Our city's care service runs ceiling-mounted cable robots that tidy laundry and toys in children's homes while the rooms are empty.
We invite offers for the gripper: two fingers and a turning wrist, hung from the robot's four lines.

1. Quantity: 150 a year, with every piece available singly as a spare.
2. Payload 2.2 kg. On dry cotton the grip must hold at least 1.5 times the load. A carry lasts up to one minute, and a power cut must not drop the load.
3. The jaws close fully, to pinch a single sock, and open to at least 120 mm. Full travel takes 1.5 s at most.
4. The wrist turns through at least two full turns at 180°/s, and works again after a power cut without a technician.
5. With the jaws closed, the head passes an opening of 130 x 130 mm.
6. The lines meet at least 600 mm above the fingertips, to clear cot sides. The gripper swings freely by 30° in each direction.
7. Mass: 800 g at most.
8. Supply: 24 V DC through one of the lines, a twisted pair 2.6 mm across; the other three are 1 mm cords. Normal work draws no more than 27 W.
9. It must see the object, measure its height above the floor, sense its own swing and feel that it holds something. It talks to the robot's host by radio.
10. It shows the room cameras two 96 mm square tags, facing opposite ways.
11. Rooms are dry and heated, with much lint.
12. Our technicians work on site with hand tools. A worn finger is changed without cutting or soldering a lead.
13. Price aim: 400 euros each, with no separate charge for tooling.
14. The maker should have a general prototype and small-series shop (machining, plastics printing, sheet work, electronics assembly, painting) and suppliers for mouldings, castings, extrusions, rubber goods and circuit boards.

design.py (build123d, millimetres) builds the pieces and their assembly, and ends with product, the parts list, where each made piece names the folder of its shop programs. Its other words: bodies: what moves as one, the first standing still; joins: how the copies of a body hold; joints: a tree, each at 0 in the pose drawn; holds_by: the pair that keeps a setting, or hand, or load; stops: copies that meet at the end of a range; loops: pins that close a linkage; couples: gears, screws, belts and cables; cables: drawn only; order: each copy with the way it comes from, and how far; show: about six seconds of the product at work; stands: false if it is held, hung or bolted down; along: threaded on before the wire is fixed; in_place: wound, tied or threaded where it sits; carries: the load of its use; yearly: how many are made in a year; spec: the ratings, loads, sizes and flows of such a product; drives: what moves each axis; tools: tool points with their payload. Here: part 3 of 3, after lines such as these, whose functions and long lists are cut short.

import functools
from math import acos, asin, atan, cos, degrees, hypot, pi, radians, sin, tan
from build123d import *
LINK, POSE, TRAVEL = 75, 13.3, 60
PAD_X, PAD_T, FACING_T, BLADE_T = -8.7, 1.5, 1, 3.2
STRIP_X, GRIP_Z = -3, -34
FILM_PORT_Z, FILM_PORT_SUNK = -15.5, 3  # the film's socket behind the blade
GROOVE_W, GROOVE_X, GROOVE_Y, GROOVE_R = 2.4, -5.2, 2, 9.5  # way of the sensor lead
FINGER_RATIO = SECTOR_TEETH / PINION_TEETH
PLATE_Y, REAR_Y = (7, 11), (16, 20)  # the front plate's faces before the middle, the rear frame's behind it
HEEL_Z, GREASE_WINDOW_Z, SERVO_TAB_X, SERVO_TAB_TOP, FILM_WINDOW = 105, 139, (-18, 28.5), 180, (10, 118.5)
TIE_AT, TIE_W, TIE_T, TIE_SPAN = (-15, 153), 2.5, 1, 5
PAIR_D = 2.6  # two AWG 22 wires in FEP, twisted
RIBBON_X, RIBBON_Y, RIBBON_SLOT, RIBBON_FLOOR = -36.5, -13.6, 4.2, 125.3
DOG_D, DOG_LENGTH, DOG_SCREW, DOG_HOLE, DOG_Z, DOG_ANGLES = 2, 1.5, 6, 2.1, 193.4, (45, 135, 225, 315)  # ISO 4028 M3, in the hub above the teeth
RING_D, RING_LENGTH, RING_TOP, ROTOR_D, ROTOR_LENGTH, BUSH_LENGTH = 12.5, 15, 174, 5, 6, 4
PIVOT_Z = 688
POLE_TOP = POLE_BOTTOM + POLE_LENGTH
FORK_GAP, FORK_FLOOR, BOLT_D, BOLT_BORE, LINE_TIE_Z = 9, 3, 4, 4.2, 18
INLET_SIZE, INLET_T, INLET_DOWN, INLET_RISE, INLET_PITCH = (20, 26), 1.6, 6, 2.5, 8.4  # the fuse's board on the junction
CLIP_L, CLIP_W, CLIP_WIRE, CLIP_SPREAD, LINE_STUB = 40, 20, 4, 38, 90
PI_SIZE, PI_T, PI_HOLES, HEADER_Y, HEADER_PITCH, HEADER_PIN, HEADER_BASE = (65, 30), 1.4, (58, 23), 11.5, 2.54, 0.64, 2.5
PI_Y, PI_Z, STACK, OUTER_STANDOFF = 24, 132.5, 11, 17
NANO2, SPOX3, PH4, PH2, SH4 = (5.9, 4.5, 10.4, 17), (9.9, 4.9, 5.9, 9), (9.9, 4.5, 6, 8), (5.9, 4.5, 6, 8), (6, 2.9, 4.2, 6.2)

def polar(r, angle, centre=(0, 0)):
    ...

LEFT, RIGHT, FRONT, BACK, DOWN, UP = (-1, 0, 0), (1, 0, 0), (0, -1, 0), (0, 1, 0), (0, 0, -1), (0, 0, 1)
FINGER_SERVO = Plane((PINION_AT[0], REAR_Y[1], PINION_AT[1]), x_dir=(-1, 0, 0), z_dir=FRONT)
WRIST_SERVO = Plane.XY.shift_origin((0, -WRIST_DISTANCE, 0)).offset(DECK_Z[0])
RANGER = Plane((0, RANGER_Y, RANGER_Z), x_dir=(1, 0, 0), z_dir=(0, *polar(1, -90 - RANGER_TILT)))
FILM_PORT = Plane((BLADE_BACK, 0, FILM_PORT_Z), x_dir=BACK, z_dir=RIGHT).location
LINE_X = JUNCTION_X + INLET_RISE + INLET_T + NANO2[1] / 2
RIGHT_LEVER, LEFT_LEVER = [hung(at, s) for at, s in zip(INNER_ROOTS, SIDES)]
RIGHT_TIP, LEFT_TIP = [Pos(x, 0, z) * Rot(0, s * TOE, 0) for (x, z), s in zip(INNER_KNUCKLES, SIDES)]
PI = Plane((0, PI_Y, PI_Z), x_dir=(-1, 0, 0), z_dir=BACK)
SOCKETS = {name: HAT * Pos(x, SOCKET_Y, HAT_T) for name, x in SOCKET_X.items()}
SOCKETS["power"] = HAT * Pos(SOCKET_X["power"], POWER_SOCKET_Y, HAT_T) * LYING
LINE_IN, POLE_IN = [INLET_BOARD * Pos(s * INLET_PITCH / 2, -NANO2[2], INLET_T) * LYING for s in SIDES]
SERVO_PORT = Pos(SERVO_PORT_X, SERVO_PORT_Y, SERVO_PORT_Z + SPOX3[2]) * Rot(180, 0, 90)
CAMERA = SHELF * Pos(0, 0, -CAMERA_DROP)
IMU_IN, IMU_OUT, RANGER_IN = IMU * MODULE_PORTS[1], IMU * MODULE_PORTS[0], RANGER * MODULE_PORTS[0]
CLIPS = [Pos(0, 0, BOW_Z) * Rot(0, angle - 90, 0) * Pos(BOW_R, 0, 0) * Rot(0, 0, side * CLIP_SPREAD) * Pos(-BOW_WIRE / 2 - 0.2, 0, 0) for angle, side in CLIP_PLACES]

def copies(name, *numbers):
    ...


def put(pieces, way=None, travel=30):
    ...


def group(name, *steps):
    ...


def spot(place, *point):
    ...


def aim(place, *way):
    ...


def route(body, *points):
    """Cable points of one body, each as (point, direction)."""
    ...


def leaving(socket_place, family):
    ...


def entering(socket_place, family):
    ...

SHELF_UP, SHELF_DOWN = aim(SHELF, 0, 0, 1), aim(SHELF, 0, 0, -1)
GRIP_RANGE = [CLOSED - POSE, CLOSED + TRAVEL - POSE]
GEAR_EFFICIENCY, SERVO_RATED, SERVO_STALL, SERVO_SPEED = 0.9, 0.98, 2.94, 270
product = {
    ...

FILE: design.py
    "tools": [{"on": "Right pad-1", "at": spot(RIGHT_TIP, PAD_X, 0, GRIP_Z), "payload_kg": 2.2}],
    # Rails
    #   24 V: from the anchor along the powered line to the inlet board's 4 A fuse, down the pole, through the slip ring, to J1 of the interface board.
    #   Clamp U7 holds surges under 35 V; the converters bear 38 V.
    #   12 V, 3 A, twice: converters U1 and U2, one for each servo (0.9 A rated, 2.7 A stalled).
    #   5 V, 3 A: converter U3, to the computer through the header. 3.3 V, 0.6 A: regulator U4, to the sensors and the bus driver.
    # Loads
    #   Wrist servo and finger servo, each with its own driver and encoder: three-wire leads from J2 and J3; bus driver U5.
    #   Inertial unit and rangefinder: I2C lead from J4, looped through. Pressure film: pair from J5 to converter U6. Camera: supply and data by ribbon from the computer.
    #   No brakes and no fan. The stop is the radio-switched outlet of the anchors, which cuts the 24 V.
    "cables": [
        # the powered line, knotted to its carabiner; its tail has a loop for the swing, and is tied to the junction above its plug
        {"d": PAIR_D, "finish": "white plastic", "through": [
            *route("lines", (spot(CLIPS[0], LINE_STUB, 0, 0), aim(CLIPS[0], -1, 0, 0)), (spot(CLIPS[0], CLIP_L + 8, 0, 0), aim(CLIPS[0], -1, 0, 0)),
                   (spot(CLIPS[0], CLIP_L - 1, 0, -10), aim(CLIPS[0], 0, 0, -1)), ((62, 22, PIVOT_Z + 10), DOWN), ((44, 10, POLE_TOP + 36), LEFT)),
            *route("pole", ((LINE_X + 10, INLET_PITCH / 2, POLE_TOP + 34), LEFT), ((LINE_X, INLET_PITCH / 2, POLE_TOP + LINE_TIE_Z + 4), DOWN), entering(LINE_IN, NANO2))]},
        *[{"d": 1, "finish": "white plastic", "through": route("lines", (spot(at, LINE_STUB, 0, 0), aim(at, -1, 0, 0)), (spot(at, CLIP_L - CLIP_WIRE, 0, 0), aim(at, -1, 0, 0)))}
          for at in CLIPS[1:]],
        # the slip ring's rotor lead turns with the pole; its plug, 7 across corners, is drawn up through the bore and out of the junction's window
        {"d": PAIR_D, "finish": "red plastic", "through": route(
            "pole", ((0, 0, RING_TOP + ROTOR_LENGTH), UP), ((0, 0, POLE_TOP - 20), UP), ((-1.5, 0, POLE_TOP + 6), UP), ((6.5, -2, POLE_TOP + 14.5), (1, -0.25, 0)),
            ((LINE_X, -INLET_PITCH / 2, POLE_TOP + 6), DOWN), entering(POLE_IN, NANO2))},

        # its stator lead, tied to the front plate clear of the teeth
        {"d": PAIR_D, "finish": "red plastic", "through": route(
            "body", ((0, 0, RING_TOP - RING_LENGTH), DOWN), ((-8, -3.5, 151.3), (-1, -0.45, 0.1)), ((TIE_AT[0], PAIR_D / 2 - PLATE_Y[0], TIE_AT[1]), LEFT),
            ((-24.5, 4, 154), BACK), ((-24.5, 30, 153), BACK), ((-15, 40.3, 150.3), RIGHT), ((-7, 40.3, 150.3), RIGHT), entering(SOCKETS["power"], NANO2))},
        # servo leads, three wires side by side; d is one wire's
        {"d": 1.3, "finish": "black plastic", "through": route(
            "body", leaving(SOCKETS["wrist"], SPOX3), ((-8.4, 52.5, 122), UP), ((-26, 50, 145), (-0.4, -0.2, 1)), ((-29.5, 40, 154), FRONT), ((-29.5, -11, 154), FRONT),
            ((-18, -20, 144), (1, 0, -0.5)), ((10, -18.4, 141), RIGHT), entering(WRIST_SERVO * SERVO_PORT, SPOX3))},
        {"d": 1.3, "finish": "black plastic", "through": route(
            "body", leaving(SOCKETS["finger"], SPOX3), ((12, 52.5, 122), UP), ((-0.8, 54.2, 155.3), UP), entering(FINGER_SERVO * SERVO_PORT, SPOX3))},
        # I2C leads, four wires side by side; d is one wire's
        {"d": 1, "finish": "yellow plastic", "through": route(
            "body", leaving(SOCKETS["I2C"], PH4), ((-19.7, 51, 122), UP), ((-33, 48, 145), (-0.4, -0.2, 1)), ((-36, 37, 154), FRONT), ((-36, -11, 154), FRONT),
            ((-29, -27, 142), (1, -0.6, -1)), entering(IMU_IN, SH4))},
        {"d": 1, "finish": "yellow plastic", "through": route(
            "body", leaving(IMU_OUT, SH4), ((22, -35, 127), (0, -0.4, -1)), ((22, -43, 117), (0, -0.4, -1)), entering(RANGER_IN, SH4))},
        # camera ribbon, 11.5 wide: it stays on edge at the height of the computer's socket, through both plates and along the front one,
        # and one 45 degree fold turns it down to the camera; d is its thickness
        {"d": 0.3, "finish": "orange plastic", "through": route(
            "body", (spot(PI, PI_SIZE[0] / 2 - 0.2, 0, PI_T + 0.6), LEFT), ((RIBBON_X, PI_Y - 2, PI_Z), FRONT), ((RIBBON_X, -12, PI_Z), FRONT),
            ((RIBBON_X + 5, -17, PI_Z), RIGHT), ((-19, -17, PI_Z), RIGHT), ((-8, RIBBON_Y, PI_Z), RIGHT), ((-1.5, RIBBON_Y, PI_Z), RIGHT),
            ((0, RIBBON_Y, PI_Z - 1.5), DOWN), ((0, RIBBON_Y, 126.8), DOWN), (spot(CAMERA, 0, 16, 1.2), aim(CAMERA, 0, -1, 0)),
            (spot(CAMERA, 0, 12.3, 1.2), aim(CAMERA, 0, -1, 0)))},
        # pressure film's pair, with a plug at each end: a loop behind the blade, the lever's open groove, a loop to the window in the frame
        {"d": 1, "finish": "black plastic", "through": [
            *route("right tip", leaving(RIGHT_TIP * FILM_PORT, PH2), (spot(RIGHT_TIP, 7.6, 0.5, FILM_PORT_Z + 3.6), UP), (spot(RIGHT_TIP, 4, 1.5, -8.3), LEFT)),
            *route("right lever", *[(spot(RIGHT_LEVER, x, GROOVE_Y + 1.2, z), aim(RIGHT_LEVER, 0, 0, 1))
                                    for x, z in ((GROOVE_X, -LINK - 1), (GROOVE_X, -29), (-GROOVE_R, -9), (-GROOVE_R, -7))],
                   (spot(RIGHT_LEVER, -GROOVE_R, 8, -2.5), BACK)),
            *route("body", ((FILM_WINDOW[0] + 1, REAR_Y[0] + 2, FILM_WINDOW[1] - 1), (0, 1, -0.3)), ((15, 32, 109.5), BACK), ((21.4, 46.3, 109.5), BACK),
                   ((21.4, 49.8, 113), UP), entering(SOCKETS["film"], PH2))]},
    ],
    "order": [
        put("Rear frame-1"),
        put(copies("Board insert", 1, 2, 3, 4), BACK),
        put(["Servo case-2", "Servo output-2"], BACK),
        put(copies("Servo screw", 5, 6, 7, 8), FRONT),
        put(copies("Drive stud", 1, 2, 3, 4), FRONT),
        put("Finger pinion-1", FRONT),
        put("Pinion screw-1", FRONT),
        put(copies("Root sleeve", 1, 2), FRONT),
        group("drive lever", put("Drive lever-1"), put("Lever facing-1", LEFT)), put("@drive lever", FRONT),
        group("idler lever", put("Idler lever-1"), put("Lever facing-2", RIGHT)), put("@idler lever", FRONT),
        group("front plate", put("Front plate-1"), put(copies("Insert", 9, 10), FRONT)), put("@front plate", FRONT),
        put(copies("Lever pivot", 1, 2), BACK, 50), put(copies("Locknut", 1, 2), FRONT),
        group("deck", put("Wrist deck-1"), put(copies("Insert", 5, 6, 7, 8), UP), put("Insert-13", BACK), put(["Bearing outer ring-1", "Bearing inner ring-1"], UP),
              put(["Slip ring stator-1", "Slip ring rotor-1"], DOWN), put("Ring screw-1", BACK), put("Rotor bush-1", UP)), put("@deck", UP),
        put(copies("Deck bolt", 1, 2), BACK, 40), put(copies("Deck nut", 1, 2), FRONT),
        put("Right link-1", RIGHT), put("Left link-1", LEFT),
        put(copies("Link sleeve", 1, 2), BACK, 50), put(copies("Link pivot", 1, 2), FRONT, 50), put(copies("Locknut", 3, 4), BACK),
        group("right tip", put("Right fingertip-1"), put("Film socket-2", aim(RIGHT_TIP, *RIGHT)), put("Pressure film-1", aim(RIGHT_TIP, *LEFT)),
              put("Right pad-1", aim(RIGHT_TIP, *DOWN), 100), put("Edge strip-1", FRONT)), put("@right tip", DOWN, 60),
        group("left tip", put("Left fingertip-1"), put("Left pad-1", aim(LEFT_TIP, *DOWN), 100), put("Edge strip-2", FRONT)), put("@left tip", DOWN, 60),
        put(copies("Tip sleeve", 1, 2, 3, 4), BACK), put([*copies("Knuckle pivot", 1, 2), *copies("Ear pivot", 1, 2)], FRONT, 40),
        put(copies("Locknut", 5, 6, 7, 8), BACK), put("Film plug-2", aim(RIGHT_TIP, *RIGHT)),
        group("wrist servo", put(["Servo case-1", "Servo output-1"]), put("Horn screw-1", UP), put("Servo plug-3", DOWN)),
        {"put": ["@wrist servo"], "path": [[0, 0, -6], [0, -40, 0]]},
        put(copies("Servo screw", 1, 2, 3, 4), UP),
        put("Gear spacer-1", UP),
        group("pole gear", put("Pole gear-1"), *[put(f"Insert-{n}", (*polar(1, a), 0)) for n, a in enumerate(DOG_ANGLES, 14)]), put("@pole gear", UP),
        group("cap", put("Wrist cap-1"), put(copies("Insert", 1, 2, 3, 4), UP), put(["Bearing outer ring-2", "Bearing inner ring-2"], DOWN)), put("@cap", UP),
        put(copies("Cap screw", 1, 2, 3, 4), UP),
        put("Pole-1", UP, 40), *[put(f"Hub screw-{n}", (*polar(1, a), 0), 40) for n, a in enumerate(DOG_ANGLES, 1)],
        {"put": ["Servo gear-1"], "path": [[0, 0, 3.2], [0, -30, 0]]},
        put(copies("Gear screw", 1, 2, 3, 4), UP),
        group("sensors", put("Sensor bracket-1"), put(copies("Insert", 11, 12), DOWN), put("Inertial unit-1", SHELF_UP), put(copies("Module screw", 7, 8), SHELF_UP),
              put("Module plug-1", LEFT), put("Module plug-2", RIGHT)), put("@sensors", FRONT, 50),
        put(copies("Bracket screw", 1, 2), FRONT, 50),
        put("Camera-1", SHELF_DOWN, 20), put(copies("Module screw", 1, 2, 3, 4), SHELF_DOWN),
        put("Rangefinder-1", aim(RANGER, 0, 0, 1)), put(copies("Module screw", 5, 6), aim(RANGER, 0, 0, 1)), put("Module plug-3", RIGHT),
        put("Computer-1", BACK), put(copies("Standoff", 1, 2, 3, 4), BACK),
        group("interface", put("Interface board-1"), put("Header socket-1", FRONT),
              put(["Power socket-1", *copies("Servo socket", 1, 2), "Sensor socket-1", "Film socket-1"], BACK)), put("@interface", BACK),
        put([*copies("Shell standoff", 1, 2), *copies("Board screw", 1, 2)], BACK),
        {"put": ["Power plug-1"], "path": [[0, 0, 9.5], [0, 30, 0]]}, put([*copies("Servo plug", 1, 2, 4), "Sensor plug-1", "Film plug-1"], BACK),
        {"put": ["Cable tie-1"], "in_place": "tied"},
        put("Rear shell-1", BACK, 60), put("Front shell-1", FRONT, 70),
        put(copies("Shell screw", 1, 2, 3, 4), UP), put(copies("Shell screw", 5, 6), DOWN), put(copies("Board screw", 3, 4), BACK),
        put("Marker half-1", FRONT), put("Marker half-2", BACK),
        put(copies("Marker screw", 1, 2), FRONT), put(copies("Marker screw", 3, 4), BACK),
        put("Marker card-1", FRONT), put("Marker card-2", BACK),
        group("inlet", put("Inlet board-1"), put(copies("Power socket", 2, 3), RIGHT)),
        group("junction", put("Junction-1"), put("Insert-18", BACK), put("Insert-19", FRONT), put("@inlet", RIGHT), put(copies("Module screw", 9, 10), RIGHT)),
        put("@junction", UP, 40), put("Junction bolt-1", BACK), put("Junction bolt-2", FRONT), put("Power plug-3", UP, 45),
        put("Gimbal link-1", UP), put("Clevis bolt-1", FRONT), put("Clevis nut-1", BACK),
        group("lines", put("Shackle-1"), {"put": copies("Carabiner", 1, 2, 3, 4), "along": "Shackle-1"}), put("@lines", UP),
        put("Clevis bolt-2", LEFT), put("Clevis nut-2", RIGHT),
        {"put": ["Power plug-2"], "path": [[0, 0, 9.5], [30, 0, 0]]}, {"put": ["Cable tie-2"], "in_place": "tied"},
    ],
    "show": [
        {"move": {"grip": GRIP_RANGE[1]}, "seconds": 1},
        {"move": {"wrist": 180}, "seconds": 1},
        {"move": {"grip": GRIP_RANGE[0]}, "seconds": 1.2},
        {"move": {"swing y": 6, "wrist": 0}, "seconds": 0.8},
        {"move": {"swing y": -4, "wrist": -180}, "seconds": 0.8},
        {"move": {"swing y": 0, "swing x": 5, "grip": 25}, "seconds": 0.9},
        {"move": {"swing x": 0, "wrist": 0, "grip": 0}, "seconds": 0.9},
    ],
    "carries": [{"on": ["Right pad-1", "Left pad-1"], "newtons": 22}],
    "stands": False,
    "spec": {"grams": 638, "volts": 24, "watts": 27,
             "loads": [{"joint": "grip", "newton_metres": round(SERVO_RATED * FINGER_RATIO * GEAR_EFFICIENCY, 2)}]},
}
